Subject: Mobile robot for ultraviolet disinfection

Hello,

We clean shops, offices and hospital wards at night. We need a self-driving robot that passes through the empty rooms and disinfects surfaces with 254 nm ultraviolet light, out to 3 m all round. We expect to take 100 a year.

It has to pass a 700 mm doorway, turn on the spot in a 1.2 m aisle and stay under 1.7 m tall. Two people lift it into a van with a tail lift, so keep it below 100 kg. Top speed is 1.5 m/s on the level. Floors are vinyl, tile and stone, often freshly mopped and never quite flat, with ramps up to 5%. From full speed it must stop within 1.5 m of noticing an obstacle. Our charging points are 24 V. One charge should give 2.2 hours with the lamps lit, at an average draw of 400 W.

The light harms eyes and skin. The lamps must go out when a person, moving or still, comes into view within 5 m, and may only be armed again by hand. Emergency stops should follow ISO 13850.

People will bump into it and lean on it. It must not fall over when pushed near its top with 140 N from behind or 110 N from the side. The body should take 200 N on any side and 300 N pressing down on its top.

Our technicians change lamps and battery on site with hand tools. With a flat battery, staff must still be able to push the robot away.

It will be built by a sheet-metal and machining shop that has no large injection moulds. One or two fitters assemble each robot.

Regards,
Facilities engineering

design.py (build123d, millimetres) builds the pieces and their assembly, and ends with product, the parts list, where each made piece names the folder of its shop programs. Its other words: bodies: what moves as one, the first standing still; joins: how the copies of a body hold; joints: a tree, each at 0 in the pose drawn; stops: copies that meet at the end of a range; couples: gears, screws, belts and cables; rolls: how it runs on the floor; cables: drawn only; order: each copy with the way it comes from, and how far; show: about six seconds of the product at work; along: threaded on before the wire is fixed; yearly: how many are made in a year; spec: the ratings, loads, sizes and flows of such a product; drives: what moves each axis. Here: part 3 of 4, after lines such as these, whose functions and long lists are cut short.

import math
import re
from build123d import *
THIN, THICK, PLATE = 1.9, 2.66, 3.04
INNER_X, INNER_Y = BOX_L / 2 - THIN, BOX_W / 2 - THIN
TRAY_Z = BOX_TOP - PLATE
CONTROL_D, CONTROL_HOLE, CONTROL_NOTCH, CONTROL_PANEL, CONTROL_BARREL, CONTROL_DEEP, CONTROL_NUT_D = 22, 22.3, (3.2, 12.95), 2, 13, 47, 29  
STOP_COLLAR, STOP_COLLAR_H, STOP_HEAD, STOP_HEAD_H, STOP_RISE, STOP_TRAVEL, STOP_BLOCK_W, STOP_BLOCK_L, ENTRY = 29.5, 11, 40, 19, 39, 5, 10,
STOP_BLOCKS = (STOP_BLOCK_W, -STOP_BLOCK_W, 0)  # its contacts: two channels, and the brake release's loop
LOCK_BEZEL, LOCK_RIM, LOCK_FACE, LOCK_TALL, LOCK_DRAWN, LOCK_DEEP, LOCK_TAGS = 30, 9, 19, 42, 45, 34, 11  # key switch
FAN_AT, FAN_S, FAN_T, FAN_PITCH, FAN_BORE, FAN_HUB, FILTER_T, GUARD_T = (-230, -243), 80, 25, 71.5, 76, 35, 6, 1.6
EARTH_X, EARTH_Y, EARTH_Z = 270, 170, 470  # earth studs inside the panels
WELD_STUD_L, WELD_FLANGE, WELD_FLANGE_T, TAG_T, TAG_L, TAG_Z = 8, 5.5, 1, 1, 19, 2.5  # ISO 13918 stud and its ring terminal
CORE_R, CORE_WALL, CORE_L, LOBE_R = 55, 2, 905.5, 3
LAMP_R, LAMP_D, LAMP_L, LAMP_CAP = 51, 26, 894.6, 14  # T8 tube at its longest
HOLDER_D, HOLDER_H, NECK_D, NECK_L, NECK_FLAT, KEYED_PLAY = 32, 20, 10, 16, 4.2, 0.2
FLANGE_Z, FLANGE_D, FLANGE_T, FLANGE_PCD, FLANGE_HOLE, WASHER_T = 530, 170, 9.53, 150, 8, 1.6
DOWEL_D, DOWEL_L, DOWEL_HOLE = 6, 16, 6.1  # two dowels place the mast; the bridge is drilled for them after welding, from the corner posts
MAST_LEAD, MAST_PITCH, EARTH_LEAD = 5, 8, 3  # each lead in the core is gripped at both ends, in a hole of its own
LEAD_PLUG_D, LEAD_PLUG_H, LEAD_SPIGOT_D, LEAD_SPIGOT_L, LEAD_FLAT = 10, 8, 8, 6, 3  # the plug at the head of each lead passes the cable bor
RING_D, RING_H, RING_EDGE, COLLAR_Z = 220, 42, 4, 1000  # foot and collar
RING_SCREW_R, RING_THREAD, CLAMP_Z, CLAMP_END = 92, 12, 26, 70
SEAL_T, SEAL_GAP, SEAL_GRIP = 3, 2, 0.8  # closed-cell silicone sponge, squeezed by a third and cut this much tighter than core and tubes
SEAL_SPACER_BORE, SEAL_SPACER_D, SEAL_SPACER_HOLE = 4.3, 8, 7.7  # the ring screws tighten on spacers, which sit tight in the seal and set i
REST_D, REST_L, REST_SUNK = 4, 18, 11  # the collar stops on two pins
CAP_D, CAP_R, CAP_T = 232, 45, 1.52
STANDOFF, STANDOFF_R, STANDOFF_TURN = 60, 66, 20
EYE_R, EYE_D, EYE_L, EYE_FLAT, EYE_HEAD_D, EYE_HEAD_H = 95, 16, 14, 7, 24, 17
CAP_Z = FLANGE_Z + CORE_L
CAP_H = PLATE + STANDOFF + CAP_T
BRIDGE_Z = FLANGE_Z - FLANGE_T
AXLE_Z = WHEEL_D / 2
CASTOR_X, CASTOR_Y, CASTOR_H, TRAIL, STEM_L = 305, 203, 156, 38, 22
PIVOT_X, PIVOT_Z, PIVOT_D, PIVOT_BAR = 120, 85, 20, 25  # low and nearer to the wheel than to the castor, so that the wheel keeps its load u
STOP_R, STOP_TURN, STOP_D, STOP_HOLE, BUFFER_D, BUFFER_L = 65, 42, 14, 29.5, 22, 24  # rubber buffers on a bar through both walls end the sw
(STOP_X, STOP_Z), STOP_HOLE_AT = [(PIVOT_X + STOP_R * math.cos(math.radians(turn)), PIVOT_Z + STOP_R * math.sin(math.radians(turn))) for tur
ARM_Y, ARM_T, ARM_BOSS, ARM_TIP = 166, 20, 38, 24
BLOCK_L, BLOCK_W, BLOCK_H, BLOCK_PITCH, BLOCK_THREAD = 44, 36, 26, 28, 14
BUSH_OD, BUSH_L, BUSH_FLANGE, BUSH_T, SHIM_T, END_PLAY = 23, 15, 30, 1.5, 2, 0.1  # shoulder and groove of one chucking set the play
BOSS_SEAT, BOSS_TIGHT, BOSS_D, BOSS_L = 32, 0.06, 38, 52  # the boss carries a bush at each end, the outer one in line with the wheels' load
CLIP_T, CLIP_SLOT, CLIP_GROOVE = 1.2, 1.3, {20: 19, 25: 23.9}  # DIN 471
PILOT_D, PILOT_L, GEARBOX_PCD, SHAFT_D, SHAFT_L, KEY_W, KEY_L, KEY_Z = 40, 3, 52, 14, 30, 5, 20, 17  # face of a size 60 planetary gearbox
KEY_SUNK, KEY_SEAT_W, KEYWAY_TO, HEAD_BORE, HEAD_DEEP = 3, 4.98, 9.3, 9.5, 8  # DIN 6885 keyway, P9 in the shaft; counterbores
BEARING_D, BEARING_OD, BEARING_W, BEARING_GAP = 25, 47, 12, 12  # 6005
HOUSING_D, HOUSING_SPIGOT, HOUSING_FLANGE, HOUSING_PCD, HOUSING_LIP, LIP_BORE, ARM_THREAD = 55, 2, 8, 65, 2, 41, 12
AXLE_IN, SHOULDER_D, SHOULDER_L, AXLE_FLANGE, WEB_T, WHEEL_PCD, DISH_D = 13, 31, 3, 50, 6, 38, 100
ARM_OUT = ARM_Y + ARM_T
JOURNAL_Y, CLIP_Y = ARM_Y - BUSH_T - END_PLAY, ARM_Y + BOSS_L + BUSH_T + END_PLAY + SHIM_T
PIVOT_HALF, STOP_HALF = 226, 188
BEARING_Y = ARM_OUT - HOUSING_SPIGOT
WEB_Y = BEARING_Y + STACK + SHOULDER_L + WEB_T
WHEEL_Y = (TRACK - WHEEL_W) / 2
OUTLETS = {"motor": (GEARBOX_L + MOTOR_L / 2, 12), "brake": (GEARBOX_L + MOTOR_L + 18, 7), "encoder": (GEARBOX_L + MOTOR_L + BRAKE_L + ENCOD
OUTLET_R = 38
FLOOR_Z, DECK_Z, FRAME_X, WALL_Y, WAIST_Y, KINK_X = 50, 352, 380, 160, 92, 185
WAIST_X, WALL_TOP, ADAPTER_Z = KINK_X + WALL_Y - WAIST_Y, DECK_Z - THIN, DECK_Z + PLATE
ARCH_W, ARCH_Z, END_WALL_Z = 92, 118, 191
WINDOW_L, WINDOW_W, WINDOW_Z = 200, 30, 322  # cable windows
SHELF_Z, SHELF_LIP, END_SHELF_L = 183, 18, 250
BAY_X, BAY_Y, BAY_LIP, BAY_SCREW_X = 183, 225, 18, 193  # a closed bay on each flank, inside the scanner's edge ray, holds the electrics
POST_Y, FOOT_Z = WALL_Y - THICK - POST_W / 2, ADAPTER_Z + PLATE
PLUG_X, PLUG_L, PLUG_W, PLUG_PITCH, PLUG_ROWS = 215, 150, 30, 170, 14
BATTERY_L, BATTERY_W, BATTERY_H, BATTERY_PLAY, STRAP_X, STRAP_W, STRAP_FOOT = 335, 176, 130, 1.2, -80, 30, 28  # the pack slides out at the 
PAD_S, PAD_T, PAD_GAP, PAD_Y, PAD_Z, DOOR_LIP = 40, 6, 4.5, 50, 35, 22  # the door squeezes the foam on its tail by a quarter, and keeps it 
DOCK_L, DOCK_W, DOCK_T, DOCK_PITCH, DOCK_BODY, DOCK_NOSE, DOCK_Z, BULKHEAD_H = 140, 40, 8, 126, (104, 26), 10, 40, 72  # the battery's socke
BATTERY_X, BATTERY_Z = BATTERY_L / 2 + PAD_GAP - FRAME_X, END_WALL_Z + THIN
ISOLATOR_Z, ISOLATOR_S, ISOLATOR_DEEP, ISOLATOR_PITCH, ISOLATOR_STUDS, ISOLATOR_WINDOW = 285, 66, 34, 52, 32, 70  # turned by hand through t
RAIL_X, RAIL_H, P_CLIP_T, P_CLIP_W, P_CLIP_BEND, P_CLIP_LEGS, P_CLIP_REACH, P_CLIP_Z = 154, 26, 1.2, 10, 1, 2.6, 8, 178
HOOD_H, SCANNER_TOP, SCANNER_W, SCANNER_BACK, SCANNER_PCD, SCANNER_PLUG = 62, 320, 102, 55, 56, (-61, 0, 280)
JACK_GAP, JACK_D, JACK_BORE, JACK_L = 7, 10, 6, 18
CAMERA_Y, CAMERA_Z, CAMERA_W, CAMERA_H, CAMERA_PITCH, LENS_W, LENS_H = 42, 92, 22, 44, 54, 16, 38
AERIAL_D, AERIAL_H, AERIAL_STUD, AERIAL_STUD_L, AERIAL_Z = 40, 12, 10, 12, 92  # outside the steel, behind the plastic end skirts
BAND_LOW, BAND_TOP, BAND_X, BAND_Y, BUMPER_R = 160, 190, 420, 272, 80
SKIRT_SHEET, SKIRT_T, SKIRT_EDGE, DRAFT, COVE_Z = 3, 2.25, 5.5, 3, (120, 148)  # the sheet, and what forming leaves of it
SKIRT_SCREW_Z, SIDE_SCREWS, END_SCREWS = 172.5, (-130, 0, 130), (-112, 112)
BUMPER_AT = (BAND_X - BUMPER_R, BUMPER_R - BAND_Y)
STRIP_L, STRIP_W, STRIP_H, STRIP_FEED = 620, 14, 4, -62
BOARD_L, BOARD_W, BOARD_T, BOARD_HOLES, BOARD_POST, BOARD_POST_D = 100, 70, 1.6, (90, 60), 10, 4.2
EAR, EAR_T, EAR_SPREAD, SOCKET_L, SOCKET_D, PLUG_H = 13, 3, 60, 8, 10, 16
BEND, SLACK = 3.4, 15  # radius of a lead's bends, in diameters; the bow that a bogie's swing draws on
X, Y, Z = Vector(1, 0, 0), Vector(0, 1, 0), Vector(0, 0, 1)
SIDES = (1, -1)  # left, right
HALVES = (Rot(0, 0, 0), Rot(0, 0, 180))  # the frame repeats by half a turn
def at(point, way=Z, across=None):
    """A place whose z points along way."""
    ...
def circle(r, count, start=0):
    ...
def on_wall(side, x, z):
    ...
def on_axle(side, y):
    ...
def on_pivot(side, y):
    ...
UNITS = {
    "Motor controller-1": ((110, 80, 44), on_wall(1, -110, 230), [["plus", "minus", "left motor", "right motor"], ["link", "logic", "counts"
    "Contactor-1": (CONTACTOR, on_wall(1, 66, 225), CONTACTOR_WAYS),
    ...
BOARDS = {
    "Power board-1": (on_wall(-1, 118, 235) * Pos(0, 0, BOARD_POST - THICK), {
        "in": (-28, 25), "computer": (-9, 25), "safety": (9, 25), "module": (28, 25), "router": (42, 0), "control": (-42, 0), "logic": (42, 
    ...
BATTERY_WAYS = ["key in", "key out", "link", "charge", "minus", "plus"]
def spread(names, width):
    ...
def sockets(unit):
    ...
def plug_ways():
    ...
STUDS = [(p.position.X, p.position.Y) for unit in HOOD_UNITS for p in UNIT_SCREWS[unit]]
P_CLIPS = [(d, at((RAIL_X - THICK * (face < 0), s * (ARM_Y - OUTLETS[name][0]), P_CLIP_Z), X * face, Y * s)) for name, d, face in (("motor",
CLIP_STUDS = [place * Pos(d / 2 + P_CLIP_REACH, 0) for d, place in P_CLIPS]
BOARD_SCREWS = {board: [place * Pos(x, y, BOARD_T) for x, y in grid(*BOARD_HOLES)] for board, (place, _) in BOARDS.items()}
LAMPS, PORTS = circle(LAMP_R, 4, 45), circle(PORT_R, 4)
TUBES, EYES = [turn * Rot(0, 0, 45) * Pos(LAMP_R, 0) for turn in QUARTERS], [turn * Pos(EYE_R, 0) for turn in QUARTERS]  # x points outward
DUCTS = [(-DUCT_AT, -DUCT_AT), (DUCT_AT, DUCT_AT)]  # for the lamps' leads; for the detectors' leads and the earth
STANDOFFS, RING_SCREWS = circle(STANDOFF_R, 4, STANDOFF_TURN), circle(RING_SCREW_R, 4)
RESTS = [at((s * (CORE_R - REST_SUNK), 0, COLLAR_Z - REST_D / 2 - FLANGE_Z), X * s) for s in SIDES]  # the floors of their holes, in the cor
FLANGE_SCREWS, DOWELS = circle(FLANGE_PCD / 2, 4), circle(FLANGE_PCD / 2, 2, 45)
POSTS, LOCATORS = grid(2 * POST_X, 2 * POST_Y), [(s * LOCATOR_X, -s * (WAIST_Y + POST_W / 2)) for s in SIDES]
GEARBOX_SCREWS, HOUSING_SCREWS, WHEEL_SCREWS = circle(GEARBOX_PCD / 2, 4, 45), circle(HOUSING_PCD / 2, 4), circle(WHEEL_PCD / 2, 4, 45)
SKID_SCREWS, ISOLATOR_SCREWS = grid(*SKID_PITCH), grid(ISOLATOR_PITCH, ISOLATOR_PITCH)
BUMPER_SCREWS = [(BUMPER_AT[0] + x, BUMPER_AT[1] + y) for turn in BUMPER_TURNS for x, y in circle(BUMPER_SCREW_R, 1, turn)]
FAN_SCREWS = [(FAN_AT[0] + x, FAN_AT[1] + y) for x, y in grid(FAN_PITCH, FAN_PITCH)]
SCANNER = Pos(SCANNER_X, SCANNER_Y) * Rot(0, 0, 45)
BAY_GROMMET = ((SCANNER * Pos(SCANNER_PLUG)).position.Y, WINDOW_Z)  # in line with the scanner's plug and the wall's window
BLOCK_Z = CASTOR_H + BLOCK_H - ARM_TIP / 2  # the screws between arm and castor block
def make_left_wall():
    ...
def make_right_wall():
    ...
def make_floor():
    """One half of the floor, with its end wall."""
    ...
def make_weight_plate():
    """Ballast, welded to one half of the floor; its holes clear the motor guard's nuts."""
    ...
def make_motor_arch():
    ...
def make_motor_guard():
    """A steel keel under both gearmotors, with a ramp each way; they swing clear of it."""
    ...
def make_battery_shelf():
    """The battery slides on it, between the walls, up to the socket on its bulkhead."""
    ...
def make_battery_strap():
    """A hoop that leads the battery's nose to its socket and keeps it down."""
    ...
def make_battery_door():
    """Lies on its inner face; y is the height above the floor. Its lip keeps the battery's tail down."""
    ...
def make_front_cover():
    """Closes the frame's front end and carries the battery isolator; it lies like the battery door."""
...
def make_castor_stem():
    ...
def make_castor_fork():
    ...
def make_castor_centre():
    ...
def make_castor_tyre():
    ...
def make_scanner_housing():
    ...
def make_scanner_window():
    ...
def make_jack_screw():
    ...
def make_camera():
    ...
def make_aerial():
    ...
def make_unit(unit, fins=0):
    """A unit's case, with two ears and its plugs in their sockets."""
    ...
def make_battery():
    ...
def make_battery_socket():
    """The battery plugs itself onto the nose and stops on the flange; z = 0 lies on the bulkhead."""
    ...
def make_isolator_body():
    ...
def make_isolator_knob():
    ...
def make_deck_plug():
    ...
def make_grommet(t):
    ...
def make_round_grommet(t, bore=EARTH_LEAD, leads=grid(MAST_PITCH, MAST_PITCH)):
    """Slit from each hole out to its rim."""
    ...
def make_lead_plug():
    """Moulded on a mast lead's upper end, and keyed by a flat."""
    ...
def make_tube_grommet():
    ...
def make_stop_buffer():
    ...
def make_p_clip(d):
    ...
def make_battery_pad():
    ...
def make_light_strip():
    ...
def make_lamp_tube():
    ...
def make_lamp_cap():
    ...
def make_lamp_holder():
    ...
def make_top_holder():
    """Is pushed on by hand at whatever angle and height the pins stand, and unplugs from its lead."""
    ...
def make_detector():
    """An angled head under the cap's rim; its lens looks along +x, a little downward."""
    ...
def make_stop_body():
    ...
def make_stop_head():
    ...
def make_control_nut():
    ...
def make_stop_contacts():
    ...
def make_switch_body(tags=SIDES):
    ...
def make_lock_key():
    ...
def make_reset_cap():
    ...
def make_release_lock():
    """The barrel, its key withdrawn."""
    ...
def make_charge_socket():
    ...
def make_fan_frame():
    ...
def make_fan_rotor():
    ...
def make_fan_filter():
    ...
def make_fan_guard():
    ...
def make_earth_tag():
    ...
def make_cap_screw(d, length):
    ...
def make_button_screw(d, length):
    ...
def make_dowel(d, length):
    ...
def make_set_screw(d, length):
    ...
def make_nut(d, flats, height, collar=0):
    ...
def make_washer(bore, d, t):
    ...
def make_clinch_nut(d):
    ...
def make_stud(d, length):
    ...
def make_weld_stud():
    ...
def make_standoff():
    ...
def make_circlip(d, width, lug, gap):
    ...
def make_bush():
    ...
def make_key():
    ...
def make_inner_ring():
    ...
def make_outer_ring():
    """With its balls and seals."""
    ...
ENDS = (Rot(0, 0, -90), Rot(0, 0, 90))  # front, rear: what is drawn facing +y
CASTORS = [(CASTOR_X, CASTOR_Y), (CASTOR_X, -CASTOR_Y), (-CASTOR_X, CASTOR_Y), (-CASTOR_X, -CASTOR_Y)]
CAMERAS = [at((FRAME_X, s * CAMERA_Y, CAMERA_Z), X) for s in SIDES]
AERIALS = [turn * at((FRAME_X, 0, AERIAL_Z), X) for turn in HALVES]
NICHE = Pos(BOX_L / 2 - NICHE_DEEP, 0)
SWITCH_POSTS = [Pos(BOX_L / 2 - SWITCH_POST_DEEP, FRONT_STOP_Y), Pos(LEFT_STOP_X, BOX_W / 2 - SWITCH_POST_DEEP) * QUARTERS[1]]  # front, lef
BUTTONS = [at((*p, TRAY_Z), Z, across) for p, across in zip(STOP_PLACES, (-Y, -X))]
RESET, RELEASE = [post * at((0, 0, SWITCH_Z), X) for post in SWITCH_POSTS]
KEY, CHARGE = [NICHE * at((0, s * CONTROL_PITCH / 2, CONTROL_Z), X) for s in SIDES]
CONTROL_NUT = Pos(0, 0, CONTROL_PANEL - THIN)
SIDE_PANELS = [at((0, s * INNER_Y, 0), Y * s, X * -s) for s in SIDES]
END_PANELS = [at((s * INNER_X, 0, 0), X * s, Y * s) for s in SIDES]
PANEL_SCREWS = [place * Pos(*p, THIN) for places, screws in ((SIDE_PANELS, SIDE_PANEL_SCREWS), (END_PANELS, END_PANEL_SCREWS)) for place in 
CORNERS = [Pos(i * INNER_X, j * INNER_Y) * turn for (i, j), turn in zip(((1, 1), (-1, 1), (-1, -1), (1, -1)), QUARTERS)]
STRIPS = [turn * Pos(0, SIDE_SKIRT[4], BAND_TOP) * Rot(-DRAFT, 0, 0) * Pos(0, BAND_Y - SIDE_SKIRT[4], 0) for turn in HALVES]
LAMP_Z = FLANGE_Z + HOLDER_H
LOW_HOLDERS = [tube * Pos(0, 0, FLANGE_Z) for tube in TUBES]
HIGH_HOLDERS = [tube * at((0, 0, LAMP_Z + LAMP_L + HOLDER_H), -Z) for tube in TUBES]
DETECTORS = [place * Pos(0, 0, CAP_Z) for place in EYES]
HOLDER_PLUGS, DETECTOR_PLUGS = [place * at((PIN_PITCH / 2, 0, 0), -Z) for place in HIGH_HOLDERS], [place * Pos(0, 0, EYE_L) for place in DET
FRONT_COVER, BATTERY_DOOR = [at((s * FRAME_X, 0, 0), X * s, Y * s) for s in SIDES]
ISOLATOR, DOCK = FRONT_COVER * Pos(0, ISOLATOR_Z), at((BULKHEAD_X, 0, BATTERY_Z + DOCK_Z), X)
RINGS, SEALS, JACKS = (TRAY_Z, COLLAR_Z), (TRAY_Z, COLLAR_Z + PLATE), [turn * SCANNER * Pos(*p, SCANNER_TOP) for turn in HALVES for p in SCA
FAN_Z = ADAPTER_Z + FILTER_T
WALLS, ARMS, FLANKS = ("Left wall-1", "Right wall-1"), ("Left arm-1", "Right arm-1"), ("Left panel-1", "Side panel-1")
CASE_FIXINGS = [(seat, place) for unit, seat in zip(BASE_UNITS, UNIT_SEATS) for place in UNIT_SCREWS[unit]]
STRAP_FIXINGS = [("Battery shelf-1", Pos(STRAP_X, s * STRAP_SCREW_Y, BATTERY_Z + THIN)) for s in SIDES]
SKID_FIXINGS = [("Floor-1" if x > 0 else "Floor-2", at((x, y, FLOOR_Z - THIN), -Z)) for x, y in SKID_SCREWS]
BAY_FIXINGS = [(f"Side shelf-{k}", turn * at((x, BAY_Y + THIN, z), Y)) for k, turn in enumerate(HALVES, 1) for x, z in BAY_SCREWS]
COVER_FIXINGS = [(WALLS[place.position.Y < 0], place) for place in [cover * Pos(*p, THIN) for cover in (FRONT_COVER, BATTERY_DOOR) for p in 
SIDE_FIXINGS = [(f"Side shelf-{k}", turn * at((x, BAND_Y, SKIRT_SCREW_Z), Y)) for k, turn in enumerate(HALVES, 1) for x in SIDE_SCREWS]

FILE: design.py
END_FIXINGS = [(f"End shelf-{k}", turn * at((x, BAND_X, SKIRT_SCREW_Z), Y)) for k, turn in enumerate(ENDS, 1) for x in END_SCREWS]
BUMPER_FIXINGS = [(f"Corner support-{k}", turn * Pos(*p, BAND_TOP)) for k, turn in enumerate(HALVES, 1) for p in BUMPER_SCREWS]
PLUG_FIXINGS = [("Deck-1", Pos(PLUG_X, s * PLUG_PITCH / 2, DECK_Z + EAR_T)) for s in SIDES]
CAMERA_FIXINGS = [("Floor-1", place * Pos(0, s * CAMERA_PITCH / 2, EAR_T)) for place in CAMERAS for s in SIDES]
PANEL_SEATS = [f"Corner post-{k}" if k else "Top tray-1" for k in (2, 1, 2, 1, 0, 0, 4, 3, 4, 3, 0, 0, 1, 4, 1, 4, 3, 2, 3, 2)]
# Earth studs on the inside of all that can be touched; x is the way of the lead
EARTHS = {"plate": ("Adapter plate-1", at((-400, EARTH_Y, ADAPTER_Z), Z, X)), "tray": ("Top tray-1", at((-EARTH_X, EARTH_Y, TRAY_Z - THIN), -Z, -X)),
          "left": ("Left panel-1", at((-EARTH_X, INNER_Y, EARTH_Z), -Y, -Z)), "right": ("Side panel-1", at((EARTH_X, -INNER_Y, EARTH_Z), Y, -Z)),
          "front": ("Front panel-1", at((INNER_X, EARTH_Y, EARTH_Z), -X, -Z)), "rear": ("Rear panel-1", at((-INNER_X, EARTH_Y, EARTH_Z), X, -Z)),
          "head": ("Cap floor-1", at((STANDOFF_R, STANDOFF_R, CAP_Z + PLATE), Z, -X))}
TAGS = {name: place * Pos(0, 0, WELD_FLANGE_T) for name, (_, place) in EARTHS.items()}


def behind(fixings, grip):
    """The clinch nuts of screws that clamp this much."""
    return [(seat, place * Pos(0, 0, -grip) * Rot(180, 0, 0)) for seat, place in fixings]


# What is pressed into a sheet or stud-welded to it: the sheet, and the place
INSERTS = {
    "Frame nut": [*behind(CASE_FIXINGS[:12], EAR_T + THICK), *behind(CASE_FIXINGS[12:] + PLUG_FIXINGS, EAR_T + THIN),
                  *behind(STRAP_FIXINGS + BAY_FIXINGS, 2 * THIN), *behind(SIDE_FIXINGS + END_FIXINGS, SKIRT_T + THIN), *behind(BUMPER_FIXINGS, BAND_TOP - SHELF_Z + THICK),
                  *behind(COVER_FIXINGS, THIN + THICK)],
    "Guard nut": behind(SKID_FIXINGS, 2 * THIN),
    "Camera nut": behind(CAMERA_FIXINGS, EAR_T + THIN),
    "Panel nut": [nut for seat, place in zip(PANEL_SEATS, PANEL_SCREWS) for nut in behind([(seat, place)], THIN + (THIN if seat == "Top tray-1" else PLATE))],
    "Bridge nut": [("Mast bridge-1", at((*p, BRIDGE_Z - PLATE), -Z)) for p in FLANGE_SCREWS],
    "Fan nut": [("Adapter plate-1", at((*p, DECK_Z), -Z)) for p in FAN_SCREWS],
    "Earth stud": list(EARTHS.values()),
    "Plate stud": [("Adapter plate-1", Pos(*p, DECK_Z)) for p in STUDS],
    "Clip stud": [("Clip rail-1", place * Pos(0, 0, -THICK)) for place in CLIP_STUDS],
    "Board standoff": [(seat, place * Pos(0, 0, -BOARD_T - BOARD_POST)) for seat, places in zip((WALLS[1], "Adapter plate-1"), BOARD_SCREWS.values()) for place in places],
}

if __name__ == "__main__":
    floor, side_shelf, end_shelf, scanner_support, corner_support, deck_post = make_floor(), make_side_shelf(), make_end_shelf(), make_scanner_support(), make_corner_support(), make_deck_post()
    pivot_boss, castor_block, housing, inner_spacer, outer_spacer = make_pivot_boss(), make_castor_block(), make_bearing_housing(), make_inner_spacer(), make_outer_spacer()
    axle, hub, tread, wheel_ring, side_skirt, bumper = make_axle(), make_wheel_hub(), make_tread(), make_wheel_ring(), make_side_skirt(), make_bumper()
    corner_post, switch_post, weight_plate, mast_ring, ring_floor, ring_seal = make_corner_post(), make_switch_post(), make_weight_plate(), make_mast_ring(), make_ring_floor(), make_ring_seal()
    gearbox_case, gearbox_output, stator, rotor = make_gearbox_case(), make_gearbox_output(), make_motor_stator(), make_motor_rotor()
    brake_body, brake_disc, encoder_case, encoder_disc = make_brake_body(), make_brake_disc(), make_encoder_case(), make_encoder_disc()
    castor_stem, castor_fork, castor_centre, castor_tyre = make_castor_stem(), make_castor_fork(), make_castor_centre(), make_castor_tyre()
    scanner_housing, scanner_window, camera, grommet, strip = make_scanner_housing(), make_scanner_window(), make_camera(), make_grommet(THICK), make_light_strip()
    contactor, ballast, control_nut, detector, leg_grommet = make_unit("Contactor-1"), make_unit("Ballast-1"), make_control_nut(), make_detector(), make_grommet(PLATE)
    lamp_tube, lamp_cap, lamp_holder, top_holder, tube_grommet = make_lamp_tube(), make_lamp_cap(), make_lamp_holder(), make_top_holder(), make_tube_grommet()
    stop_body, stop_head, stop_contacts, aerial, stop_buffer = make_stop_body(), make_stop_head(), make_stop_contacts(), make_aerial(), make_stop_buffer()
    flange_grommet, mast_dowel, collar_pin = make_round_grommet(FLANGE_T), make_dowel(DOWEL_D, DOWEL_L), make_dowel(REST_D, REST_L)
    inner_ring, outer_ring, bush, key = make_inner_ring(), make_outer_ring(), make_bush(), make_key()
    pad, motor_clip, lead_clip, head_grommet, earth_tag, weld_stud = make_battery_pad(), make_p_clip(7), make_p_clip(4), make_round_grommet(PLATE), make_earth_tag(), make_weld_stud()
    bay_cover, bay_grommet, lead_plug, button_6x10, jack = make_bay_cover(), make_round_grommet(THIN, MAST_LEAD, ()), make_lead_plug(), make_button_screw(6, 10), make_jack_screw()
    pivot_clip, axle_clip, shim = make_circlip(PIVOT_D, 2.6, 4, 3.6), make_circlip(BEARING_D, 3, 4.4, 4.2), make_washer(PIVOT_D + 0.1, 28, SHIM_T)
    cap_3x8, cap_4x8, cap_4x40, cap_5x20 = make_cap_screw(3, 8), make_cap_screw(4, 8), make_cap_screw(4, 40), make_cap_screw(5, 20)
    cap_5x16, cap_6x16, cap_6x20, cap_6x25, cap_6x30, cap_10x25 = make_cap_screw(5, 16), make_cap_screw(6, 16), make_cap_screw(6, 20), make_cap_screw(6, 25), make_cap_screw(6, 30), make_cap_screw(10, 25)
    button_4x8, button_4x10, button_4x12, button_5x14 = make_button_screw(4, 8), make_button_screw(4, 10), make_button_screw(4, 12), make_button_screw(5, 14)
    button_4x14, cap_5x25, cap_10x20, set_6x12 = make_button_screw(4, 14), make_cap_screw(5, 25), make_cap_screw(10, 20), make_set_screw(6, 12)
    holder_nut, detector_nut, clinch_3, clinch_4, clinch_6 = make_nut(NECK_D, 16, 5), make_nut(EYE_D, 24, 8), make_clinch_nut(3), make_clinch_nut(4), make_clinch_nut(6)

    board_post, deck_washer, flange_washer = make_washer(3, BOARD_POST_D, BOARD_POST), make_washer(10.5, 20, 2), make_washer(6.4, 12, WASHER_T)
    standoff, stud, stud_nut, seal_spacer = make_standoff(), make_stud(4, 12), make_nut(4, 7, 3.2, 1.8), make_washer(SEAL_SPACER_BORE, SEAL_SPACER_D, SEAL_GAP)
    assembly = Compound(children=[
        Location() * make_left_wall(),  # Left wall-1
        Location() * make_right_wall(),  # Right wall-1
        *[turn * floor for turn in HALVES],  # Floor
        *[turn * weight_plate for turn in HALVES],  # Weight plate
        Location() * make_motor_arch(),  # Motor arch-1
        Location() * make_battery_shelf(),  # Battery shelf-1
        Location() * make_clip_rail(),  # Clip rail-1
        Pos(-CASTOR_X, 0, CASTOR_H) * make_castor_beam(),  # Castor beam-1
        at((STOP_X, 0, STOP_Z), Y) * make_stop_bar(),  # Stop bar-1
        *[turn * side_shelf for turn in HALVES],  # Side shelf
        *[turn * end_shelf for turn in ENDS],  # End shelf
        *[turn * scanner_support for turn in HALVES],  # Scanner support
        *[turn * corner_support for turn in HALVES],  # Corner support
        *[Pos(*p, WALL_TOP) * deck_post for p in POSTS + LOCATORS],  # Deck post
        Pos(0, 0, WALL_TOP) * make_deck(),  # Deck-1
        *[Pos(*p, DECK_Z) * cap_10x20 for p in LOCATORS],  # Deck screw
        *[place * clinch_4 for _, place in INSERTS["Frame nut"]],  # Frame nut
        *[place * clinch_3 for _, place in INSERTS["Camera nut"]],  # Camera nut
        *[place * clinch_6 for _, place in INSERTS["Guard nut"]],  # Guard nut
        Location() * make_motor_guard(),  # Motor guard-1
        *[place * button_6x10 for _, place in SKID_FIXINGS],  # Guard screw
        *[place * stud for _, place in INSERTS["Clip stud"]],  # Clip stud
        *[place * motor_clip for _, place in P_CLIPS[:2]],  # Motor lead clip
        *[place * lead_clip for _, place in P_CLIPS[2:]],  # Lead clip
        *[place * Pos(0, 0, P_CLIP_LEGS) * stud_nut for place in CLIP_STUDS],  # Clip nut
        *[place * grommet for place in (on_wall(1, 0, WINDOW_Z), on_wall(-1, 0, WINDOW_Z), at((0, 0, ARCH_Z + THICK), Z, Y))],  # Edge grommet
        *[on_pivot(s, ARM_Y) * pivot_boss for s in SIDES],  # Pivot boss
        *[at((STOP_X, s * (STOP_HALF - BUFFER_L), STOP_Z), Y * s) * stop_buffer for s in SIDES],  # Stop buffer
        on_pivot(1, 0) * make_pivot_shaft(),  # Pivot shaft-1
        at((0, ARM_Y, AXLE_Z), Y) * make_left_arm(),  # Left arm-1
        at((0, -ARM_Y, AXLE_Z), -Y) * make_right_arm(),  # Right arm-1
        *[on_pivot(s, ARM_Y) * end * bush for s in SIDES for end in (Rot(180, 0, 0), Pos(0, 0, BOSS_L))],  # Pivot bush
        *[on_pivot(s, CLIP_Y - SHIM_T) * shim for s in SIDES],  # Spacer disc
        *[on_pivot(s, CLIP_Y) * pivot_clip for s in SIDES],  # Pivot circlip
        *[on_axle(s, ARM_Y) * gearbox_case for s in SIDES],  # Gearbox case
        *[on_axle(s, ARM_Y) * gearbox_output for s in SIDES],  # Gearbox output
        *[on_axle(s, ARM_Y) * stator for s in SIDES],  # Motor stator
        *[on_axle(s, ARM_Y) * rotor for s in SIDES],  # Motor rotor
        *[on_axle(s, ARM_Y) * brake_body for s in SIDES],  # Brake body
        *[on_axle(s, ARM_Y) * brake_disc for s in SIDES],  # Brake disc
        *[on_axle(s, ARM_Y) * encoder_case for s in SIDES],  # Encoder case
        *[on_axle(s, ARM_Y) * encoder_disc for s in SIDES],  # Encoder disc
        *[on_axle(s, ARM_Y) * at((SHAFT_D / 2 - KEY_SUNK, 0, KEY_Z), X, Z) * key for s in SIDES],  # Key
        *[on_axle(s, ARM_OUT - HEAD_DEEP) * Pos(p) * cap_5x20 for s in SIDES for p in GEARBOX_SCREWS],  # Gearbox screw
        *[on_axle(s, BEARING_Y) * housing for s in SIDES],  # Bearing housing
        *[on_axle(s, BEARING_Y + y) * outer_ring for s in SIDES for y in (0, BEARING_W + BEARING_GAP)],  # Bearing outer ring
        *[on_axle(s, BEARING_Y + y) * inner_ring for s in SIDES for y in (0, BEARING_W + BEARING_GAP)],  # Bearing inner ring
        *[on_axle(s, BEARING_Y + BEARING_W) * outer_spacer for s in SIDES],  # Outer spacer
        *[on_axle(s, BEARING_Y + BEARING_W) * inner_spacer for s in SIDES],  # Inner spacer
        *[on_axle(s, BEARING_Y) * axle for s in SIDES],  # Axle
        *[on_axle(s, BEARING_Y - CLIP_T) * axle_clip for s in SIDES],  # Axle circlip
        *[on_axle(s, ARM_OUT + HOUSING_FLANGE) * Pos(p) * cap_5x16 for s in SIDES for p in HOUSING_SCREWS],  # Housing screw
        *[on_axle(s, WHEEL_Y) * hub for s in SIDES],  # Wheel hub
        *[on_axle(s, WHEEL_Y) * tread for s in SIDES],  # Tread
        *[on_axle(s, WEB_Y + WEB_T) * wheel_ring for s in SIDES],  # Wheel ring
        *[on_axle(s, WEB_Y + WEB_T + THICK) * Pos(p) * button_5x14 for s in SIDES for p in WHEEL_SCREWS],  # Wheel screw
        *[Pos(*p, CASTOR_H) * turn * castor_block for p, turn in zip(CASTORS, HALVES)],  # Castor block
        *[at((CASTOR_X + k * BLOCK_PITCH / 2, s * ARM_Y, BLOCK_Z), Y * -s) * cap_6x30 for s in SIDES for k in SIDES],  # Block screw
        *[Pos(p) * castor_stem for p in CASTORS],  # Castor stem
        *[Pos(p) * castor_fork for p in CASTORS],  # Castor fork
        *[at((x - TRAIL, y, AXLE_Z), Y) * castor_centre for x, y in CASTORS],  # Castor wheel
        *[at((x - TRAIL, y, AXLE_Z), Y) * castor_tyre for x, y in CASTORS],  # Castor tyre
        Pos(BATTERY_X, 0, BATTERY_Z) * make_battery(),  # Battery-1
        DOCK * make_battery_socket(),  # Battery socket-1
        *[DOCK * Pos(s * DOCK_PITCH / 2, 0, THIN) * cap_4x8 for s in SIDES],  # Socket screw
        BATTERY_DOOR * make_battery_door(),  # Battery door-1
        *[at((BATTERY_X - BATTERY_L / 2, s * PAD_Y, BATTERY_Z + PAD_Z), -X) * pad for s in SIDES],  # Battery pad
        FRONT_COVER * make_front_cover(),  # Front cover-1
        *[place * button_4x8 for _, place in COVER_FIXINGS],  # Cover screw
        ISOLATOR * make_isolator_body(),  # Isolator body-1
        ISOLATOR * make_isolator_knob(),  # Isolator knob-1
        *[ISOLATOR * Pos(*p, THIN) * button_4x8 for p in ISOLATOR_SCREWS],  # Isolator screw
        *[turn * bay_cover for turn in HALVES],  # Bay cover
        *[place * button_4x8 for _, place in BAY_FIXINGS],  # Bay screw
        *[turn * at((BAY_X - THIN, *BAY_GROMMET), X) * bay_grommet for turn in HALVES],  # Bay grommet
        Pos(STRAP_X, 0) * make_battery_strap(),  # Battery strap-1
        *[place * button_4x8 for _, place in STRAP_FIXINGS],  # Strap screw
        UNITS["Motor controller-1"][1] * make_unit("Motor controller-1", 12),  # Motor controller-1
        *[UNITS[f"Contactor-{k}"][1] * contactor for k in (1, 2, 3, 4)],  # Contactor
        UNITS["Fuse block-1"][1] * make_unit("Fuse block-1"),  # Fuse block-1
        UNITS["Computer-1"][1] * make_unit("Computer-1", 14),  # Computer-1
        UNITS["Safety controller-1"][1] * make_unit("Safety controller-1", 2),  # Safety controller-1
        UNITS["Router-1"][1] * make_unit("Router-1"),  # Router-1
        UNITS["Protector-1"][1] * make_unit("Protector-1"),  # Protector-1
        UNITS["Reserve battery-1"][1] * make_unit("Reserve battery-1"),  # Reserve battery-1
        UNITS["Lamp relay-1"][1] * make_unit("Lamp relay-1"),  # Lamp relay-1
        UNITS["Inverter-1"][1] * make_unit("Inverter-1", 18),  # Inverter-1
        *[UNITS[f"Ballast-{k}"][1] * ballast for k in (1, 2)],  # Ballast
        UNITS["Earth bar-1"][1] * make_unit("Earth bar-1"),  # Earth bar-1
        *[place * cap_4x8 for _, place in CASE_FIXINGS],  # Unit screw
        *[place * stud for _, place in INSERTS["Plate stud"]],  # Plate stud
        *[Pos(*p, ADAPTER_Z + EAR_T) * stud_nut for p in STUDS],  # Unit nut
        BOARDS["Power board-1"][0] * make_power_board(),  # Power board-1
        BOARDS["Lamp board-1"][0] * make_lamp_board(),  # Lamp board-1
        *[place * board_post for _, place in INSERTS["Board standoff"]],  # Board standoff
        *[place * cap_3x8 for places in BOARD_SCREWS.values() for place in places],  # Board screw
        *[turn * SCANNER * scanner_housing for turn in HALVES],  # Scanner housing
        *[turn * SCANNER * scanner_window for turn in HALVES],  # Scanner window
        *[place * jack for place in JACKS],  # Jack screw
        *[place * at((0, 0, JACK_GAP + z), way) * holder_nut for z, way in ((THICK, Z), (0, -Z)) for place in JACKS],  # Jack nut
        *[place * Pos(0, 0, JACK_L) * cap_5x25 for place in JACKS],  # Scanner screw
        *[place * camera for place in CAMERAS],  # Depth camera
        *[place * cap_3x8 for _, place in CAMERA_FIXINGS],  # Camera screw
        *[place * aerial for place in AERIALS],  # Aerial
        *[place * at((0, 0, -THIN), -Z) * holder_nut for place in AERIALS],  # Aerial nut
        *[turn * side_skirt for turn in HALVES],  # Side skirt
        ENDS[0] * make_front_skirt(),  # Front skirt-1
        ENDS[1] * make_rear_skirt(),  # Rear skirt-1
        *[place * button_4x8 for _, place in SIDE_FIXINGS],  # Side skirt screw
        *[place * button_4x8 for _, place in END_FIXINGS],  # End skirt screw
        *[turn * Pos(BUMPER_AT) * bumper for turn in HALVES],  # Bumper
        *[place * button_4x12 for _, place in BUMPER_FIXINGS],  # Bumper screw
        *[place * strip for place in STRIPS],  # Light strip
        Pos(PLUG_X, 0, DECK_Z) * make_deck_plug(),  # Deck plug-1
        *[place * cap_4x8 for _, place in PLUG_FIXINGS],  # Plug screw
        Location() * make_adapter_plate(),  # Adapter plate-1
        *[place * corner_post for place in CORNERS],  # Corner post
        Location() * make_mast_bridge(),  # Mast bridge-1
        *[place * leg_grommet for place in LEG_WINDOWS],  # Bridge grommet
        NICHE * make_control_niche(),  # Control niche-1
        *[place * switch_post for place in SWITCH_POSTS],  # Switch post
        *[Pos(*p, FOOT_Z) * deck_washer for p in POSTS],  # Deck washer
        *[Pos(*p, FOOT_Z + 2) * cap_10x25 for p in POSTS],  # Deck bolt
        Pos(*FAN_AT, ADAPTER_Z) * make_fan_filter(),  # Fan filter-1
        Pos(*FAN_AT, FAN_Z) * make_fan_frame(),  # Fan frame-1
        Pos(*FAN_AT, FAN_Z) * make_fan_rotor(),  # Fan rotor-1
        Pos(*FAN_AT, FAN_Z + FAN_T) * make_fan_guard(),  # Fan guard-1
        *[Pos(*p, FAN_Z + FAN_T + GUARD_T) * cap_4x40 for p in FAN_SCREWS],  # Fan screw
        *[place * clinch_4 for _, place in INSERTS["Fan nut"]],  # Fan nut
        *[place * weld_stud for _, place in INSERTS["Earth stud"]],  # Earth stud
        *[place * earth_tag for place in TAGS.values()],  # Earth tag
        *[place * Pos(0, 0, TAG_T) * stud_nut for place in TAGS.values()],  # Earth nut
        *[place * stop_body for place in BUTTONS],  # Stop button body
        *[place * stop_head for place in BUTTONS],  # Stop button head
        *[place * CONTROL_NUT * control_nut for place in BUTTONS],  # Stop button nut
        *[place * stop_contacts for place in BUTTONS],  # Stop button contacts
        KEY * make_switch_body(),  # Key switch body-1
        KEY * Rot(0, 0, LOCK_DRAWN) * make_lock_key(),  # Key switch lock-1
        CHARGE * make_charge_socket(),  # Charging socket-1
        RESET * make_switch_body([0]),  # Reset button body-1
        RESET * make_reset_cap(),  # Reset button cap-1
        RELEASE * make_switch_body([1, 0, -1]),  # Release switch body-1
        RELEASE * make_release_lock(),  # Release switch lock-1
        *[place * CONTROL_NUT * control_nut for place in (KEY, CHARGE, RESET, RELEASE)],  # Control nut
        Pos(0, 0, BRIDGE_Z) * make_mast_flange(),  # Mast flange-1
        *[Pos(*p, BRIDGE_Z) * flange_grommet for p in DUCTS],  # Flange grommet
        *[Pos(*p, FLANGE_Z - DOWEL_L) * mast_dowel for p in DOWELS],  # Mast dowel
        *[place * clinch_6 for _, place in INSERTS["Bridge nut"]],  # Bridge nut
        *[Pos(*p, FLANGE_Z) * flange_washer for p in FLANGE_SCREWS],  # Flange washer
        *[Pos(*p, FLANGE_Z + WASHER_T) * cap_6x20 for p in FLANGE_SCREWS],  # Flange screw
        Pos(0, 0, FLANGE_Z) * make_core(),  # Core-1
        *[at((*p, BRIDGE_Z), -Z) * cap_6x25 for p in PORTS],  # Core screw
        *[place * lamp_holder for place in LOW_HOLDERS],  # Lamp holder
        *[place * at((0, 0, -FLANGE_T), -Z) * holder_nut for place in LOW_HOLDERS],  # Holder nut
        Location() * make_top_tray(),  # Top tray-1
        Pos(0, 0, TRAY_Z) * make_top_rim(),  # Top rim-1
        *[Pos(0, 0, z) * mast_ring for z in RINGS],  # Mast ring
        *[Pos(0, 0, z) * ring_floor for z in (TRAY_Z + SEAL_GAP, COLLAR_Z)],  # Ring floor
        *[Pos(0, 0, z) * ring_seal for z in SEALS],  # Ring seal
        *[Pos(*p, z) * seal_spacer for z in SEALS for p in RING_SCREWS],  # Seal spacer
        *[Pos(0, 0, FLANGE_Z) * place * collar_pin for place in RESTS],  # Collar pin
        *[at((*p, z), -Z) * button_4x14 for z in (TRAY_Z - THIN, COLLAR_Z) for p in RING_SCREWS],  # Ring screw
        *[at(way * (CORE_R + 12) + Z * (z + CLAMP_Z), way) * set_6x12 for z in RINGS for way in (X, Y)],  # Ring set screw
        Pos(0, 0, CAP_Z) * make_cap_floor(),  # Cap floor-1
        *[Pos(*p, CAP_Z + PLATE) * cap_6x16 for p in PORTS],  # Cap floor screw
        *[place * detector for place in DETECTORS],  # Presence detector
        *[place * Pos(0, 0, PLATE) * detector_nut for place in DETECTORS],  # Detector nut
        *[Pos(*p, CAP_Z + PLATE) * standoff for p in STANDOFFS],  # Cap standoff
        *[at((*p, CAP_Z), -Z) * button_4x10 for p in STANDOFFS],  # Standoff screw
        *[Pos(*p, LAMP_Z) * lamp_tube for p in LAMPS],  # Lamp tube
        *[tube * at((0, 0, z), way) * lamp_cap for tube in TUBES for z, way in ((LAMP_Z, Z), (LAMP_Z + LAMP_L, -Z))],  # Lamp cap
        *[place * top_holder for place in HIGH_HOLDERS],  # Top holder
        *[place * lead_plug for place in HOLDER_PLUGS],  # Holder plug
        *[place * lead_plug for place in DETECTOR_PLUGS],  # Detector plug
        *[Pos(*p, CAP_Z) * head_grommet for p in DUCTS],  # Head grommet
        *[Pos(*p, CAP_Z) * tube_grommet for p in LAMPS],  # Tube grommet
        at((0, 0, CAP_Z + CAP_H - CAP_T), -Z) * make_cap(),  # Cap-1
        *[Pos(*p, CAP_Z + CAP_H) * button_4x8 for p in STANDOFFS],  # Cap screw
        SIDE_PANELS[0] * make_left_panel(),  # Left panel-1
        SIDE_PANELS[1] * make_side_panel(),  # Side panel-1
        END_PANELS[0] * make_front_panel(),  # Front panel-1
        END_PANELS[1] * make_rear_panel(),  # Rear panel-1
        *[place * clinch_4 for _, place in INSERTS["Panel nut"]],  # Panel nut
        *[place * button_4x8 for place in PANEL_SCREWS],  # Panel screw
    ])


# ================================================================ Wiring
def mouths():
    """Where leads end, by name; z points out of the socket."""
    found = {f"{unit} {name}": place * at(Vector(p) + Y * SOCKET_L, Y) for unit, (_, place, _) in UNITS.items() for name, p in sockets(unit).items()}
    found |= {f"{board} {name}": place * Pos(*p, BOARD_T) for board, (place, plugs) in BOARDS.items() for name, p in plugs.items()}
    found |= {f"Battery {name}": DOCK * Pos(x, 0, EAR_T + SOCKET_L) for name, x in spread(BATTERY_WAYS, DOCK_BODY[0]).items()}
    found |= {f"Isolator {name}": ISOLATOR * at((s * ISOLATOR_STUDS / 2, 0, -ISOLATOR_DEEP - SOCKET_L), -Z) for name, s in (("in", -1), ("out", 1))}
    found |= {f"{half} {name}": at((PLUG_X + x, y, DECK_Z + s * PLUG_H), Z * s) for half, s in (("Plug", 1), ("Socket", -1)) for name, (x, y) in plug_ways().items()}
    for s, hand, end, turn, camera, strip, aerial in zip(SIDES, ("left", "right"), ("front", "rear"), HALVES, CAMERAS, STRIPS, AERIALS):
        found |= {f"{hand} {name}": on_axle(s, ARM_Y) * at((OUTLET_R, 0, -back), X) for name, (back, _) in OUTLETS.items()}
        found[f"{end} scanner"] = turn * SCANNER * at(SCANNER_PLUG, -Z)
        found[f"{end} aerial"] = aerial * at((0, 0, -AERIAL_STUD_L), -Z)
        found[f"{hand} camera"] = camera * at((0, 0, -SOCKET_L), -Z)
        found[f"{hand} strip"] = at((strip * Pos(STRIP_FEED, -STRIP_W, STRIP_H - 0.8)).position, Y * -s)
    for k, (low, high, detector) in enumerate(zip(LOW_HOLDERS, HOLDER_PLUGS, DETECTOR_PLUGS), 1):
        found |= {f"low holder {k}": low * at((0, 0, -NECK_L), -Z), f"high holder {k}": high * Pos(0, 0, LEAD_PLUG_H), f"detector {k}": detector * Pos(0, 0, LEAD_PLUG_H)}
    for name, switch, s in (("key in", KEY, 1), ("key out", KEY, -1), ("reset", RESET, 0), ("release in", RELEASE, 1), ("release out", RELEASE, 0), ("released", RELEASE, -1)):
        found[name] = switch * at((0, s * LOCK_TAGS / 2, -LOCK_DEEP - SOCKET_L), -Z)
    for face, button in zip(("front", "left"), BUTTONS):
        found |= {f"{face} stop {k} {end}": button * at((x, s * (STOP_BLOCK_L / 2 - 6), ENTRY - CONTROL_DEEP), Y * s)
                  for s, end in zip(SIDES, ("in", "out")) for k, x in enumerate(STOP_BLOCKS, 1)}
    found |= {f"earth {name}": place * at((TAG_L, 0, TAG_Z), X) for name, place in TAGS.items()}
    return found | {"charging socket": CHARGE * at((0, 0, -CONTROL_DEEP), -Z), "fan": at((FAN_AT[0] + FAN_S / 2, FAN_AT[1], FAN_Z + FAN_T - 4), X)}


MOUTHS = mouths()


def lead(start, end, d, colour, way):
    """A lead from socket to socket. Each word of way is a leg along an axis: "Z322" runs to z = 322, a bare "Z" to the far socket's z, "X7Y15" aslant."""
    goal, corners = MOUTHS[end].position, [MOUTHS[start].position]
    for word in way.split():
        to = dict(re.findall(r"([XYZ])([-.\d]*)", word))
        corners.append(Vector([float(to[axis] or far) if axis in to else here for axis, here, far in zip("XYZ", corners[-1], goal)]))
    corners[-1] = goal
    ways = [(b - a).normalized() for a, b in zip(corners, corners[1:])]
    r, points = BEND * d, [("frame", corners[0], ways[0])]
    for corner, u, v in zip(corners[1:], ways, ways[1:]):
        points += [("frame", corner + u * r * (sin - 1) + v * r * (1 - cos), u * cos + v * sin) for cos, sin in circle(1, 12)[:4]]
    points.append(("frame", goal, ways[-1]))
    hand, _, part = start.partition(" ")
    if part in OUTLETS:  # a motor's lead swings with its bogie up to the end of its first bend; a loose bow follows
        bow = (points[4][1] + points[5][1]) / 2 + Y * math.copysign(SLACK, corners[0].Y)
        points[:5] = [(f"{hand} bogie", p, u) for _, p, u in points[:5]] + [("frame", bow, ways[1])]
    return {"d": d, "finish": f"{colour} plastic", "through": [[body, [round(c, 2) for c in p], [round(c, 4) for c in u]] for body, p, u in points]}

# Rails
#   24 V battery, 40 Ah, with its own 80 A fuse; switched on by the key through its protection circuit. It plugs into its socket as it slides home;
#     its plus goes through the isolator, 100 A, to the fuse block.
#   Charge, 15 A fuse, 2 x 1.5 mm2 and a pilot core: 10 A from the socket beside the key. The battery leaves this port dead until a charger's plug bridges the pilot.
#   Drives, 50 A fuse, 10 mm2: two contactors in series -> motor controller -> two motors (10 A rated, 20 A peak, 3 x 2.5 mm2).
#   Electronics, 10 A fuse, 2 x 1.5 mm2: protector -> power board, which fuses computer (1.1 A, with both cameras on USB), safety controller (1.1 A, with both scanners,
#     both encoders and two contactor coils), the motor controller's logic and precharge (0.3 A), router (0.2 A, with an aerial at each end), the reserve battery's
#     charger (0.1 A) and hood (0.5 A, on with the key), and switches the two brakes (0.3 A each) and the two light strips (0.25 A each).
#   Reserve, 24 V 1.3 Ah: through the third contact of each stop button and the release key switch to both brakes, for two hours of pushing with the robot off or its
#     battery flat. The switch takes the main switch's key and keeps it while released; its second contact makes the safety controller hold drives and lamps off.
#   Lamps, 20 A fuse, 4 mm2: deck plug -> contactors 3 and 4 in series -> inverter (11 A) -> 230 V, 1.1 A, behind its RCD -> two ballasts -> four tubes,
#     a sheathed 2 x 0.5 mm2 silicone lead to each holder.
#   Earth, 1.5 mm2: inverter -> earth bar -> a stud of its own on plate, tray, each panel and the cap's floor; core and cap are screwed to these on bare seats.
#   5 V, 0.15 A, made on the lamp board: its controller and the four presence detectors. The computer asks it for light over RS-485; it powers lamp relay and fan.
# Stopping
#   The two stop buttons, in series on two channels, and the scanners go to the safety controller. It reads both encoders, picks the scanners' fields by speed and
#     passes the counts on. At a stop it drops both lamp enables at once and orders a halt; the motor controller, whose logic stays on, brakes at 1.1 m/s2. The field
#     in use is kept for the whole 1.5 s, whatever the encoders read; then both drive contactors and the brakes drop. After a stop button, only the reset button starts anything again.
#   At 1.5 m/s the field reaches 1.45 m ahead: 0.23 to respond, 1.02 to brake and 0.2 to spare. On ramps, 5% at most, the speed is 0.8 m/s and the braking 0.6 m/s2.
# Lamp interlock
#   Two pulsed safe outputs, each in its own lead, enable the lamp relay's two channels; the relay works contactors 3 and 4. Their mirror contacts and its own
#     go back to the safety controller in the feedback lead, as the drive contactors' do; a welded contact or a bridged lead bars the next start.
#   The detectors see a warm body, moving or still, from a moving mast. Their contacts lie in series in the presence lead, on a pulsed input of the safety controller,
#     and their signal outputs make the lamp board drop the relay by a second way. They stay powered through any stop.
#   A detector, a scanner's field, a stop button or a loss of power latches the lamps off. Only the reset button arms them again, after 60 s of buzzer
#     for the operator to leave, the last 10 with all four detectors clear.
# Each mast lead has a plug at both ends; it is drawn up through the core by the small one, before the split grommets go in. No lead lies in the battery's way out.
cables = [
    # Base
    lead("Contactor-1 out", "Contactor-2 in", 6, "red", "Z285 X Z"),
    lead("Fuse block-1 drives", "Contactor-1 in", 6, "red", "Z330 Y171 X Y216 Z285 Y Z"),
    lead("Contactor-2 out", "Motor controller-1 plus", 6, "red", "Z300 Y216 X Y Z"),
    lead("left motor", "Motor controller-1 left motor", 7, "orange", "Z144 X158.7 Z315 X-39 Y X Z"),
    lead("right motor", "Motor controller-1 right motor", 7, "orange", "Z144 X158.7 Z330 X-18 Y X Z"),
    lead("Battery plus", "Isolator in", 6, "red", "X60 Z Y X"),
    lead("Isolator out", "Fuse block-1 plus", 6, "red", "X81 Z243 Y126 Z315 Y X Z"),
    lead("Battery minus", "Fuse block-1 minus", 6, "black", "X69 Z330 Y210 Z288 Y X Z"),
    lead("Motor controller-1 minus", "Fuse block-1 return", 6, "black", "Z300 X Y Z"),
    lead("left encoder", "Safety controller-1 left encoder", 4, "green", "Z142 X157.2 Z246 X-12 Y-150 Z330 X-42 Y-219 Z294 Y X Z"),
    lead("right encoder", "Safety controller-1 right encoder", 4, "green", "Z142 X157.2 Z279 X30 Z312 Y X Z"),
    lead("Safety controller-1 counts", "Motor controller-1 counts", 4, "green", "Z312 Y84 Z282 X-21 Z312 Y X Z"),
    lead("Safety controller-1 halt", "Motor controller-1 halt", 3, "yellow", "Z294 Y-222 X-9 Z321 X12 Y X Z"),
    lead("Power board-1 logic", "Motor controller-1 logic", 4, "grey", "Y-204 Z321 X33 Y Z X-30 Z306 X Z"),
    lead("left brake", "Power board-1 left brake", 4, "grey", "Z142 X148.1 Z321 X Y-168 X120 Y-198 Z237 X Z Y"),
    lead("right brake", "Power board-1 right brake", 4, "grey", "Z142 X148.1 Z312 X69 Y-198 Z X Y"),
    lead("Reserve battery-1 board", "Power board-1 reserve", 4, "grey", "X-360 Y-45 Z186 X48 Z315 Y-171 Z Y-207 X Y"),
    lead("Power board-1 release out", "Socket release out", 2, "grey", "Y-210 Z333 X87 Y-90 X Z306 Y Z"),
    lead("Power board-1 release in", "Socket release in", 2, "grey", "Y-204 X60 Z318 Y Z303 X Z"),
    lead("Safety controller-1 enable 1", "Socket enable 1", 3, "yellow", "Z291 Y-171 X24 Z315 Y Z294 X186 Z315 X Z"),
    lead("Safety controller-1 enable 2", "Socket enable 2", 3, "yellow", "Z315 Y-96 Z294 X201 Y45 X Y Z"),
    lead("Safety controller-1 feedback", "Socket feedback", 3, "yellow", "Z309 X42 Y-168 Z342 X63 Z321 Y57 X Y Z"),
    lead("Safety controller-1 presence", "Socket presence", 3, "yellow", "Z300 Y-177 Z321 X69 Y-90 Z345 X243 Y Z324 X Z"),
    lead("Safety controller-1 released", "Socket released", 3, "yellow", "Z291 X105 Z321 X84 Y45 X186 Y X Z"),
    lead("Fuse block-1 lamps", "Socket plus", 4.5, "red", "Z312 X60 Y90 X Z279 Y Z"),
    lead("Fuse block-1 lamp return", "Socket minus", 4.5, "black", "Z294 Y165 X54 Z327 Y12 X Z291 Y Z"),
    lead("Battery charge", "Fuse block-1 charge in", 6, "black", "X75 Y141 Z315 Y X Z"),
    lead("Fuse block-1 charge out", "Socket charge", 6, "black", "Z288 X69 Z330 X27 Y X180 Z288 X Z"),
    lead("Fuse block-1 electronics", "Protector-1 in", 6, "black", "Z333 X-12 Y150 Z129 Y X-159 Z X"),
    lead("Protector-1 out", "Power board-1 in", 6, "black", "X-54 Z186 X Y-141 Z315 Y-207 Z Y"),
    lead("Power board-1 computer", "Computer-1 power", 4, "grey", "Y Z327 X-45 Z297 X Z"),
    lead("Power board-1 safety", "Safety controller-1 power", 4, "grey", "Y Z300 X Z"),
    lead("Power board-1 router", "Router-1 power", 4, "grey", "Y-204 X84 Z312 Y-63 Z Y X"),
    lead("Power board-1 module", "Socket supply", 4, "grey", "Y-204 Z315 X63 Y X Z"),
    lead("Safety controller-1 board", "Power board-1 control", 4, "yellow", "Z294 X Y-219 Z Y"),
    lead("left strip", "Power board-1 left strip", 3, "white", "Y207 Z291 X27 Y165 Z321 Y-219 X Z Y"),
    lead("right strip", "Power board-1 right strip", 3, "white", "Y-195 X123 Z231 X Z Y"),
    lead("Safety controller-1 coil 1", "Contactor-1 coil", 3, "yellow", "Z294 X-36 Z318 X-6 Y-153 Z291 Y147 Z312 Y X54 Z276 X Z"),
    lead("Safety controller-1 mirror 1", "Contactor-1 mirror", 3, "yellow", "Z342 X48 Z321 Y165 Z276 X27 Y X Z"),
    lead("Safety controller-1 coil 2", "Contactor-2 coil", 3, "yellow", "Z300 X45 Y-210 Z333 X-27 Y-153 Z297 Y153 Z318 Y Z276 X Z"),
    lead("Safety controller-1 mirror 2", "Contactor-2 mirror", 3, "yellow", "Z300 Y-216 Z327 X-39 Z300 Y-165 Z321 Y186 Z276 Y222 X Y Z"),
    lead("front scanner", "Safety controller-1 front scanner", 5, "yellow", "Z255 X270 Z322 X Y Z"),
    lead("rear scanner", "Safety controller-1 rear scanner", 5, "yellow", "Z255 X-270 Z322 X-30 Y-156 X Y Z"),
    lead("Safety controller-1 stop 1 in", "Socket stop 1 in", 2, "yellow", "Z327 Y-147 X156 Y X Z"),
    lead("Safety controller-1 stop 1 out", "Socket stop 1 out", 2, "yellow", "Z300 X78 Z315 Y X Z"),
    lead("Safety controller-1 stop 2 in", "Socket stop 2 in", 2, "yellow", "Z297 X75 Y-180 Z312 Y-54 X Y Z"),
    lead("Safety controller-1 stop 2 out", "Socket stop 2 out", 2, "yellow", "Z294 X78 Y-180 Z324 Y Z309 X Z"),
    lead("Safety controller-1 reset", "Socket reset", 3, "blue", "Z294 Y-198 X66 Y-219 X30 Z318 Y Z297 X186 Z324 X Z"),
    lead("Battery key in", "Socket key in", 2, "brown", "X42 Z306 Y X Z"),
    lead("Battery key out", "Socket key out", 2, "brown", "X Y Z"),
    lead("Safety controller-1 link", "Computer-1 safety", 4, "blue", "Z297 Y-168 X Y Z"),
    lead("Computer-1 motors", "Motor controller-1 link", 4, "blue", "Z324 X-33 Y165 Z264 Y Z294 X Z"),
    lead("Computer-1 battery", "Battery link", 4, "blue", "Z312 X0 Y Z X"),
    lead("Computer-1 module", "Socket link", 4, "blue", "Z312 Y-204 X57 Y X Z"),
    lead("Computer-1 router", "Router-1 link", 4, "blue", "Z300 X-90 Y-204 Z330 Y-144 Z267 X78 Z Y X"),
    lead("front aerial", "Router-1 front aerial", 3, "black", "X246 Y33 Z Y X"),
    lead("rear aerial", "Router-1 rear aerial", 3, "black", "X-339 Z126 X162 Z Y X"),
    lead("left camera", "Computer-1 left camera", 4, "black", "X129 Z312 X39 Y-165 Z342 X-123 Z309 Y X Z"),
    lead("right camera", "Computer-1 right camera", 4, "black", "X129 Z285 Y-135 X-84 Z315 Y-168 X Y Z"),
    # Hood and mast
    lead("Plug plus", "Contactor-3 in", 4.5, "red", "Z403 Y Z X"),
    lead("Contactor-3 out", "Contactor-4 in", 4.5, "red", "X216 Y X"),
    lead("Contactor-4 out", "Inverter-1 plus", 4.5, "red", "X216 Z444 Y X-39 Z X"),
    lead("Inverter-1 minus", "Plug minus", 4.5, "black", "X-54 Z435 X Z"),
    lead("Inverter-1 earth", "Earth bar-1 inverter", EARTH_LEAD, "green", "X-210 Z394 Y105 X Z Y"),
    lead("earth plate", "Earth bar-1 plate", EARTH_LEAD, "green", "X-357 Z388 X Z Y"),
    lead("earth left", "Earth bar-1 left", EARTH_LEAD, "green", "Z384 Y180 X Z Y"),
    lead("earth right", "Earth bar-1 right", EARTH_LEAD, "green", "Z X192 Y171 X Y"),
    lead("earth front", "Earth bar-1 front", EARTH_LEAD, "green", "Z388 X Z Y"),
    lead("earth rear", "Earth bar-1 rear", EARTH_LEAD, "green", "Z415 X-420 Y130 Z Y-40 X-385 Y140 X Y"),  # a loop behind the inverter lets the panel lie on the floor, still earthed, while the battery is changed
    lead("earth tray", "Earth bar-1 tray", EARTH_LEAD, "green", "X Z Y"),
    lead("earth head", "Earth bar-1 head", EARTH_LEAD, "green", "X30 Z1482 X11Y11 Z423 X Y180 Z Y"),
    lead("Inverter-1 left ballast", "Ballast-1 mains", 6, "grey", "X-192 Y129 Z414 X Z Y"),
    lead("Inverter-1 right ballast", "Ballast-2 mains", 6, "grey", "X-201 Y-135 X63 Z414 X Z Y"),
    lead("low holder 1", "Ballast-1 low 1", MAST_LEAD, "white", "Z405 Y129 X Z Y"),
    lead("low holder 2", "Ballast-1 low 2", MAST_LEAD, "white", "Z408 Y141 X-87 Z X Y"),
    lead("low holder 3", "Ballast-2 low 1", MAST_LEAD, "white", "Z390 Y-150 Z426 X Z Y"),
    lead("low holder 4", "Ballast-2 low 2", MAST_LEAD, "white", "Z492 Y-93 X87 Z405 X Y-138 Z Y"),
    lead("high holder 1", "Ballast-1 high 1", MAST_LEAD, "white", "Z1491 X-7Y-7 Z405 Y147 X Z Y"),
    lead("high holder 2", "Ballast-1 high 2", MAST_LEAD, "white", "Z1491 X-15Y-7 Z405 Y153 X36 Z X Y"),
    lead("high holder 3", "Ballast-2 high 1", MAST_LEAD, "white", "Z1491 X-15Y-15 Z441 X Z405 Y-135 Z Y"),
    lead("high holder 4", "Ballast-2 high 2", MAST_LEAD, "white", "Z1491 X-7Y-15 Z405 X-42 Y-99 X Y-135 Z Y"),
    lead("detector 1", "Lamp board-1 detector 1", MAST_LEAD, "grey", "Z1475 X15Y7 Z396 Y X Z"),
    lead("detector 2", "Lamp board-1 detector 2", MAST_LEAD, "grey", "Z1475 X15Y15 Z402 X Y Z"),
    lead("detector 3", "Lamp board-1 detector 3", MAST_LEAD, "grey", "Z1475 X7Y15 Z414 Y108 X Y Z"),
    lead("detector 4", "Lamp board-1 detector 4", MAST_LEAD, "grey", "Z1475 X7Y7 Z450 Y-30 X Y Z"),
    lead("Plug supply", "Lamp board-1 in", 4, "grey", "Z388 X Y Z"),
    lead("Plug link", "Lamp board-1 link", 4, "blue", "Z394 X Y Z"),
    lead("Lamp board-1 relay", "Lamp relay-1 board", 4, "yellow", "Z396 Y-33 Z X Y"),
    lead("Plug enable 1", "Lamp relay-1 enable 1", 3, "yellow", "Z402 X Y-30 Z Y"),
    lead("Plug enable 2", "Lamp relay-1 enable 2", 3, "yellow", "Z384 Y39 Z414 Y-30 X339 Z X Y"),
    lead("Plug feedback", "Lamp relay-1 feedback", 3, "yellow", "Z408 X Y-39 Z Y"),
    lead("Plug presence", "Lamp board-1 presence", 3, "yellow", "Z384 X267 Z408 Y X Z"),
    lead("Lamp relay-1 coil 1", "Contactor-3 coil", 3, "yellow", "Y-123 Z X246 Y X"),
    lead("Lamp relay-1 mirror 1", "Contactor-3 mirror", 3, "yellow", "Y-117 Z417 Y X249 Z X"),
    lead("Lamp relay-1 coil 2", "Contactor-4 coil", 3, "yellow", "Y-30 Z X240 Y X"),
    lead("Lamp relay-1 mirror 2", "Contactor-4 mirror", 3, "yellow", "Y-33 Z390 X246 Y-198 Z369 Y Z X"),
    lead("Lamp board-1 fan", "fan", 3, "black", "Z409 Y-126 X-156 Y Z X"),
    lead("Plug charge", "charging socket", 6, "black", "Z453 Y-75 X339 Y Z X"),
    lead("Plug stop 1 in", "front stop 1 in", 2, "yellow", "Z414 X384 Z525 Y Z X"),
    lead("front stop 1 out", "left stop 1 in", 2, "yellow", "X Y"),
    lead("left stop 1 out", "Plug stop 1 out", 2, "yellow", "Y234 Z423 Y-30 X180 Y Z378 X Z"),
    lead("Plug stop 2 in", "front stop 2 in", 2, "yellow", "Z405 Y-63 X384 Z528 Y Z X"),
    lead("front stop 2 out", "left stop 2 in", 2, "yellow", "X Y"),
    lead("left stop 2 out", "Plug stop 2 out", 2, "yellow", "Y234 Z X192 Y Z384 X Z"),
    lead("Plug reset", "reset", 3, "blue", "Z417 Y X369 Z X"),
    lead("Plug release out", "front stop 3 in", 2, "grey", "Z384 X369 Z528 Y X384 Z X"),
    lead("front stop 3 out", "left stop 3 in", 2, "grey", "X Y"),
    lead("left stop 3 out", "release in", 2, "grey", "Y234 Z417 Y219 Z Y"),
    lead("release out", "Plug release in", 2, "grey", "Y174 X9 Y Z378 X Z"),
    lead("Plug released", "released", 3, "yellow", "Z X-225 Y165 X Y"),
    lead("Plug key in", "key in", 2, "brown", "Z399 Y X231 Z X"),
    lead("Plug key out", "key out", 2, "brown", "Z384 X348 Y42 Z Y X"),
]


# ================================================================ Product
def copies(piece, *span):
    """copies("Floor", 2) names Floor-1 and Floor-2; copies("Floor", 3, 5) names the third to the fifth."""
    first, last = (1, *span)[-2:]
    return [f"{piece}-{k}" for k in range(first, last + 1)]


def share(k, *pieces):
    """The copies on side k (1 left, 2 right) of (piece, copies a side) pairs or single pieces."""
    pairs = [p if isinstance(p, tuple) else (p, 1) for p in pieces]
    return [name for piece, count in pairs for name in copies(piece, (k - 1) * count + 1, k * count)]


def put(names, way=Z, travel=60, **more):
    return {"put": [names] if isinstance(names, str) else names, "from": list(way), "travel": travel, **more}


def facing(place):
    return place.z_axis.direction


def thread(d, pitch, start, end, male=False):
    return {"male": male, "d": d, "pitch": pitch, "from": list(start), "to": list(end)}


def made(name, material, finish):
    return {"folder": name.lower().replace(" ", "_"), "material": material, "finish": finish}


def bought(name, material, finish, grams, *threads):
    return {"bought": name, "material": material, "finish": finish, "grams": grams, **({"threads": list(threads)} if threads else {})}


STEEL, SHEET_ALU, BAR_ALU, WHITE = "mild steel S235", "aluminium 5052-H32", "aluminium 6061-T6", "#f1f0ea paint"
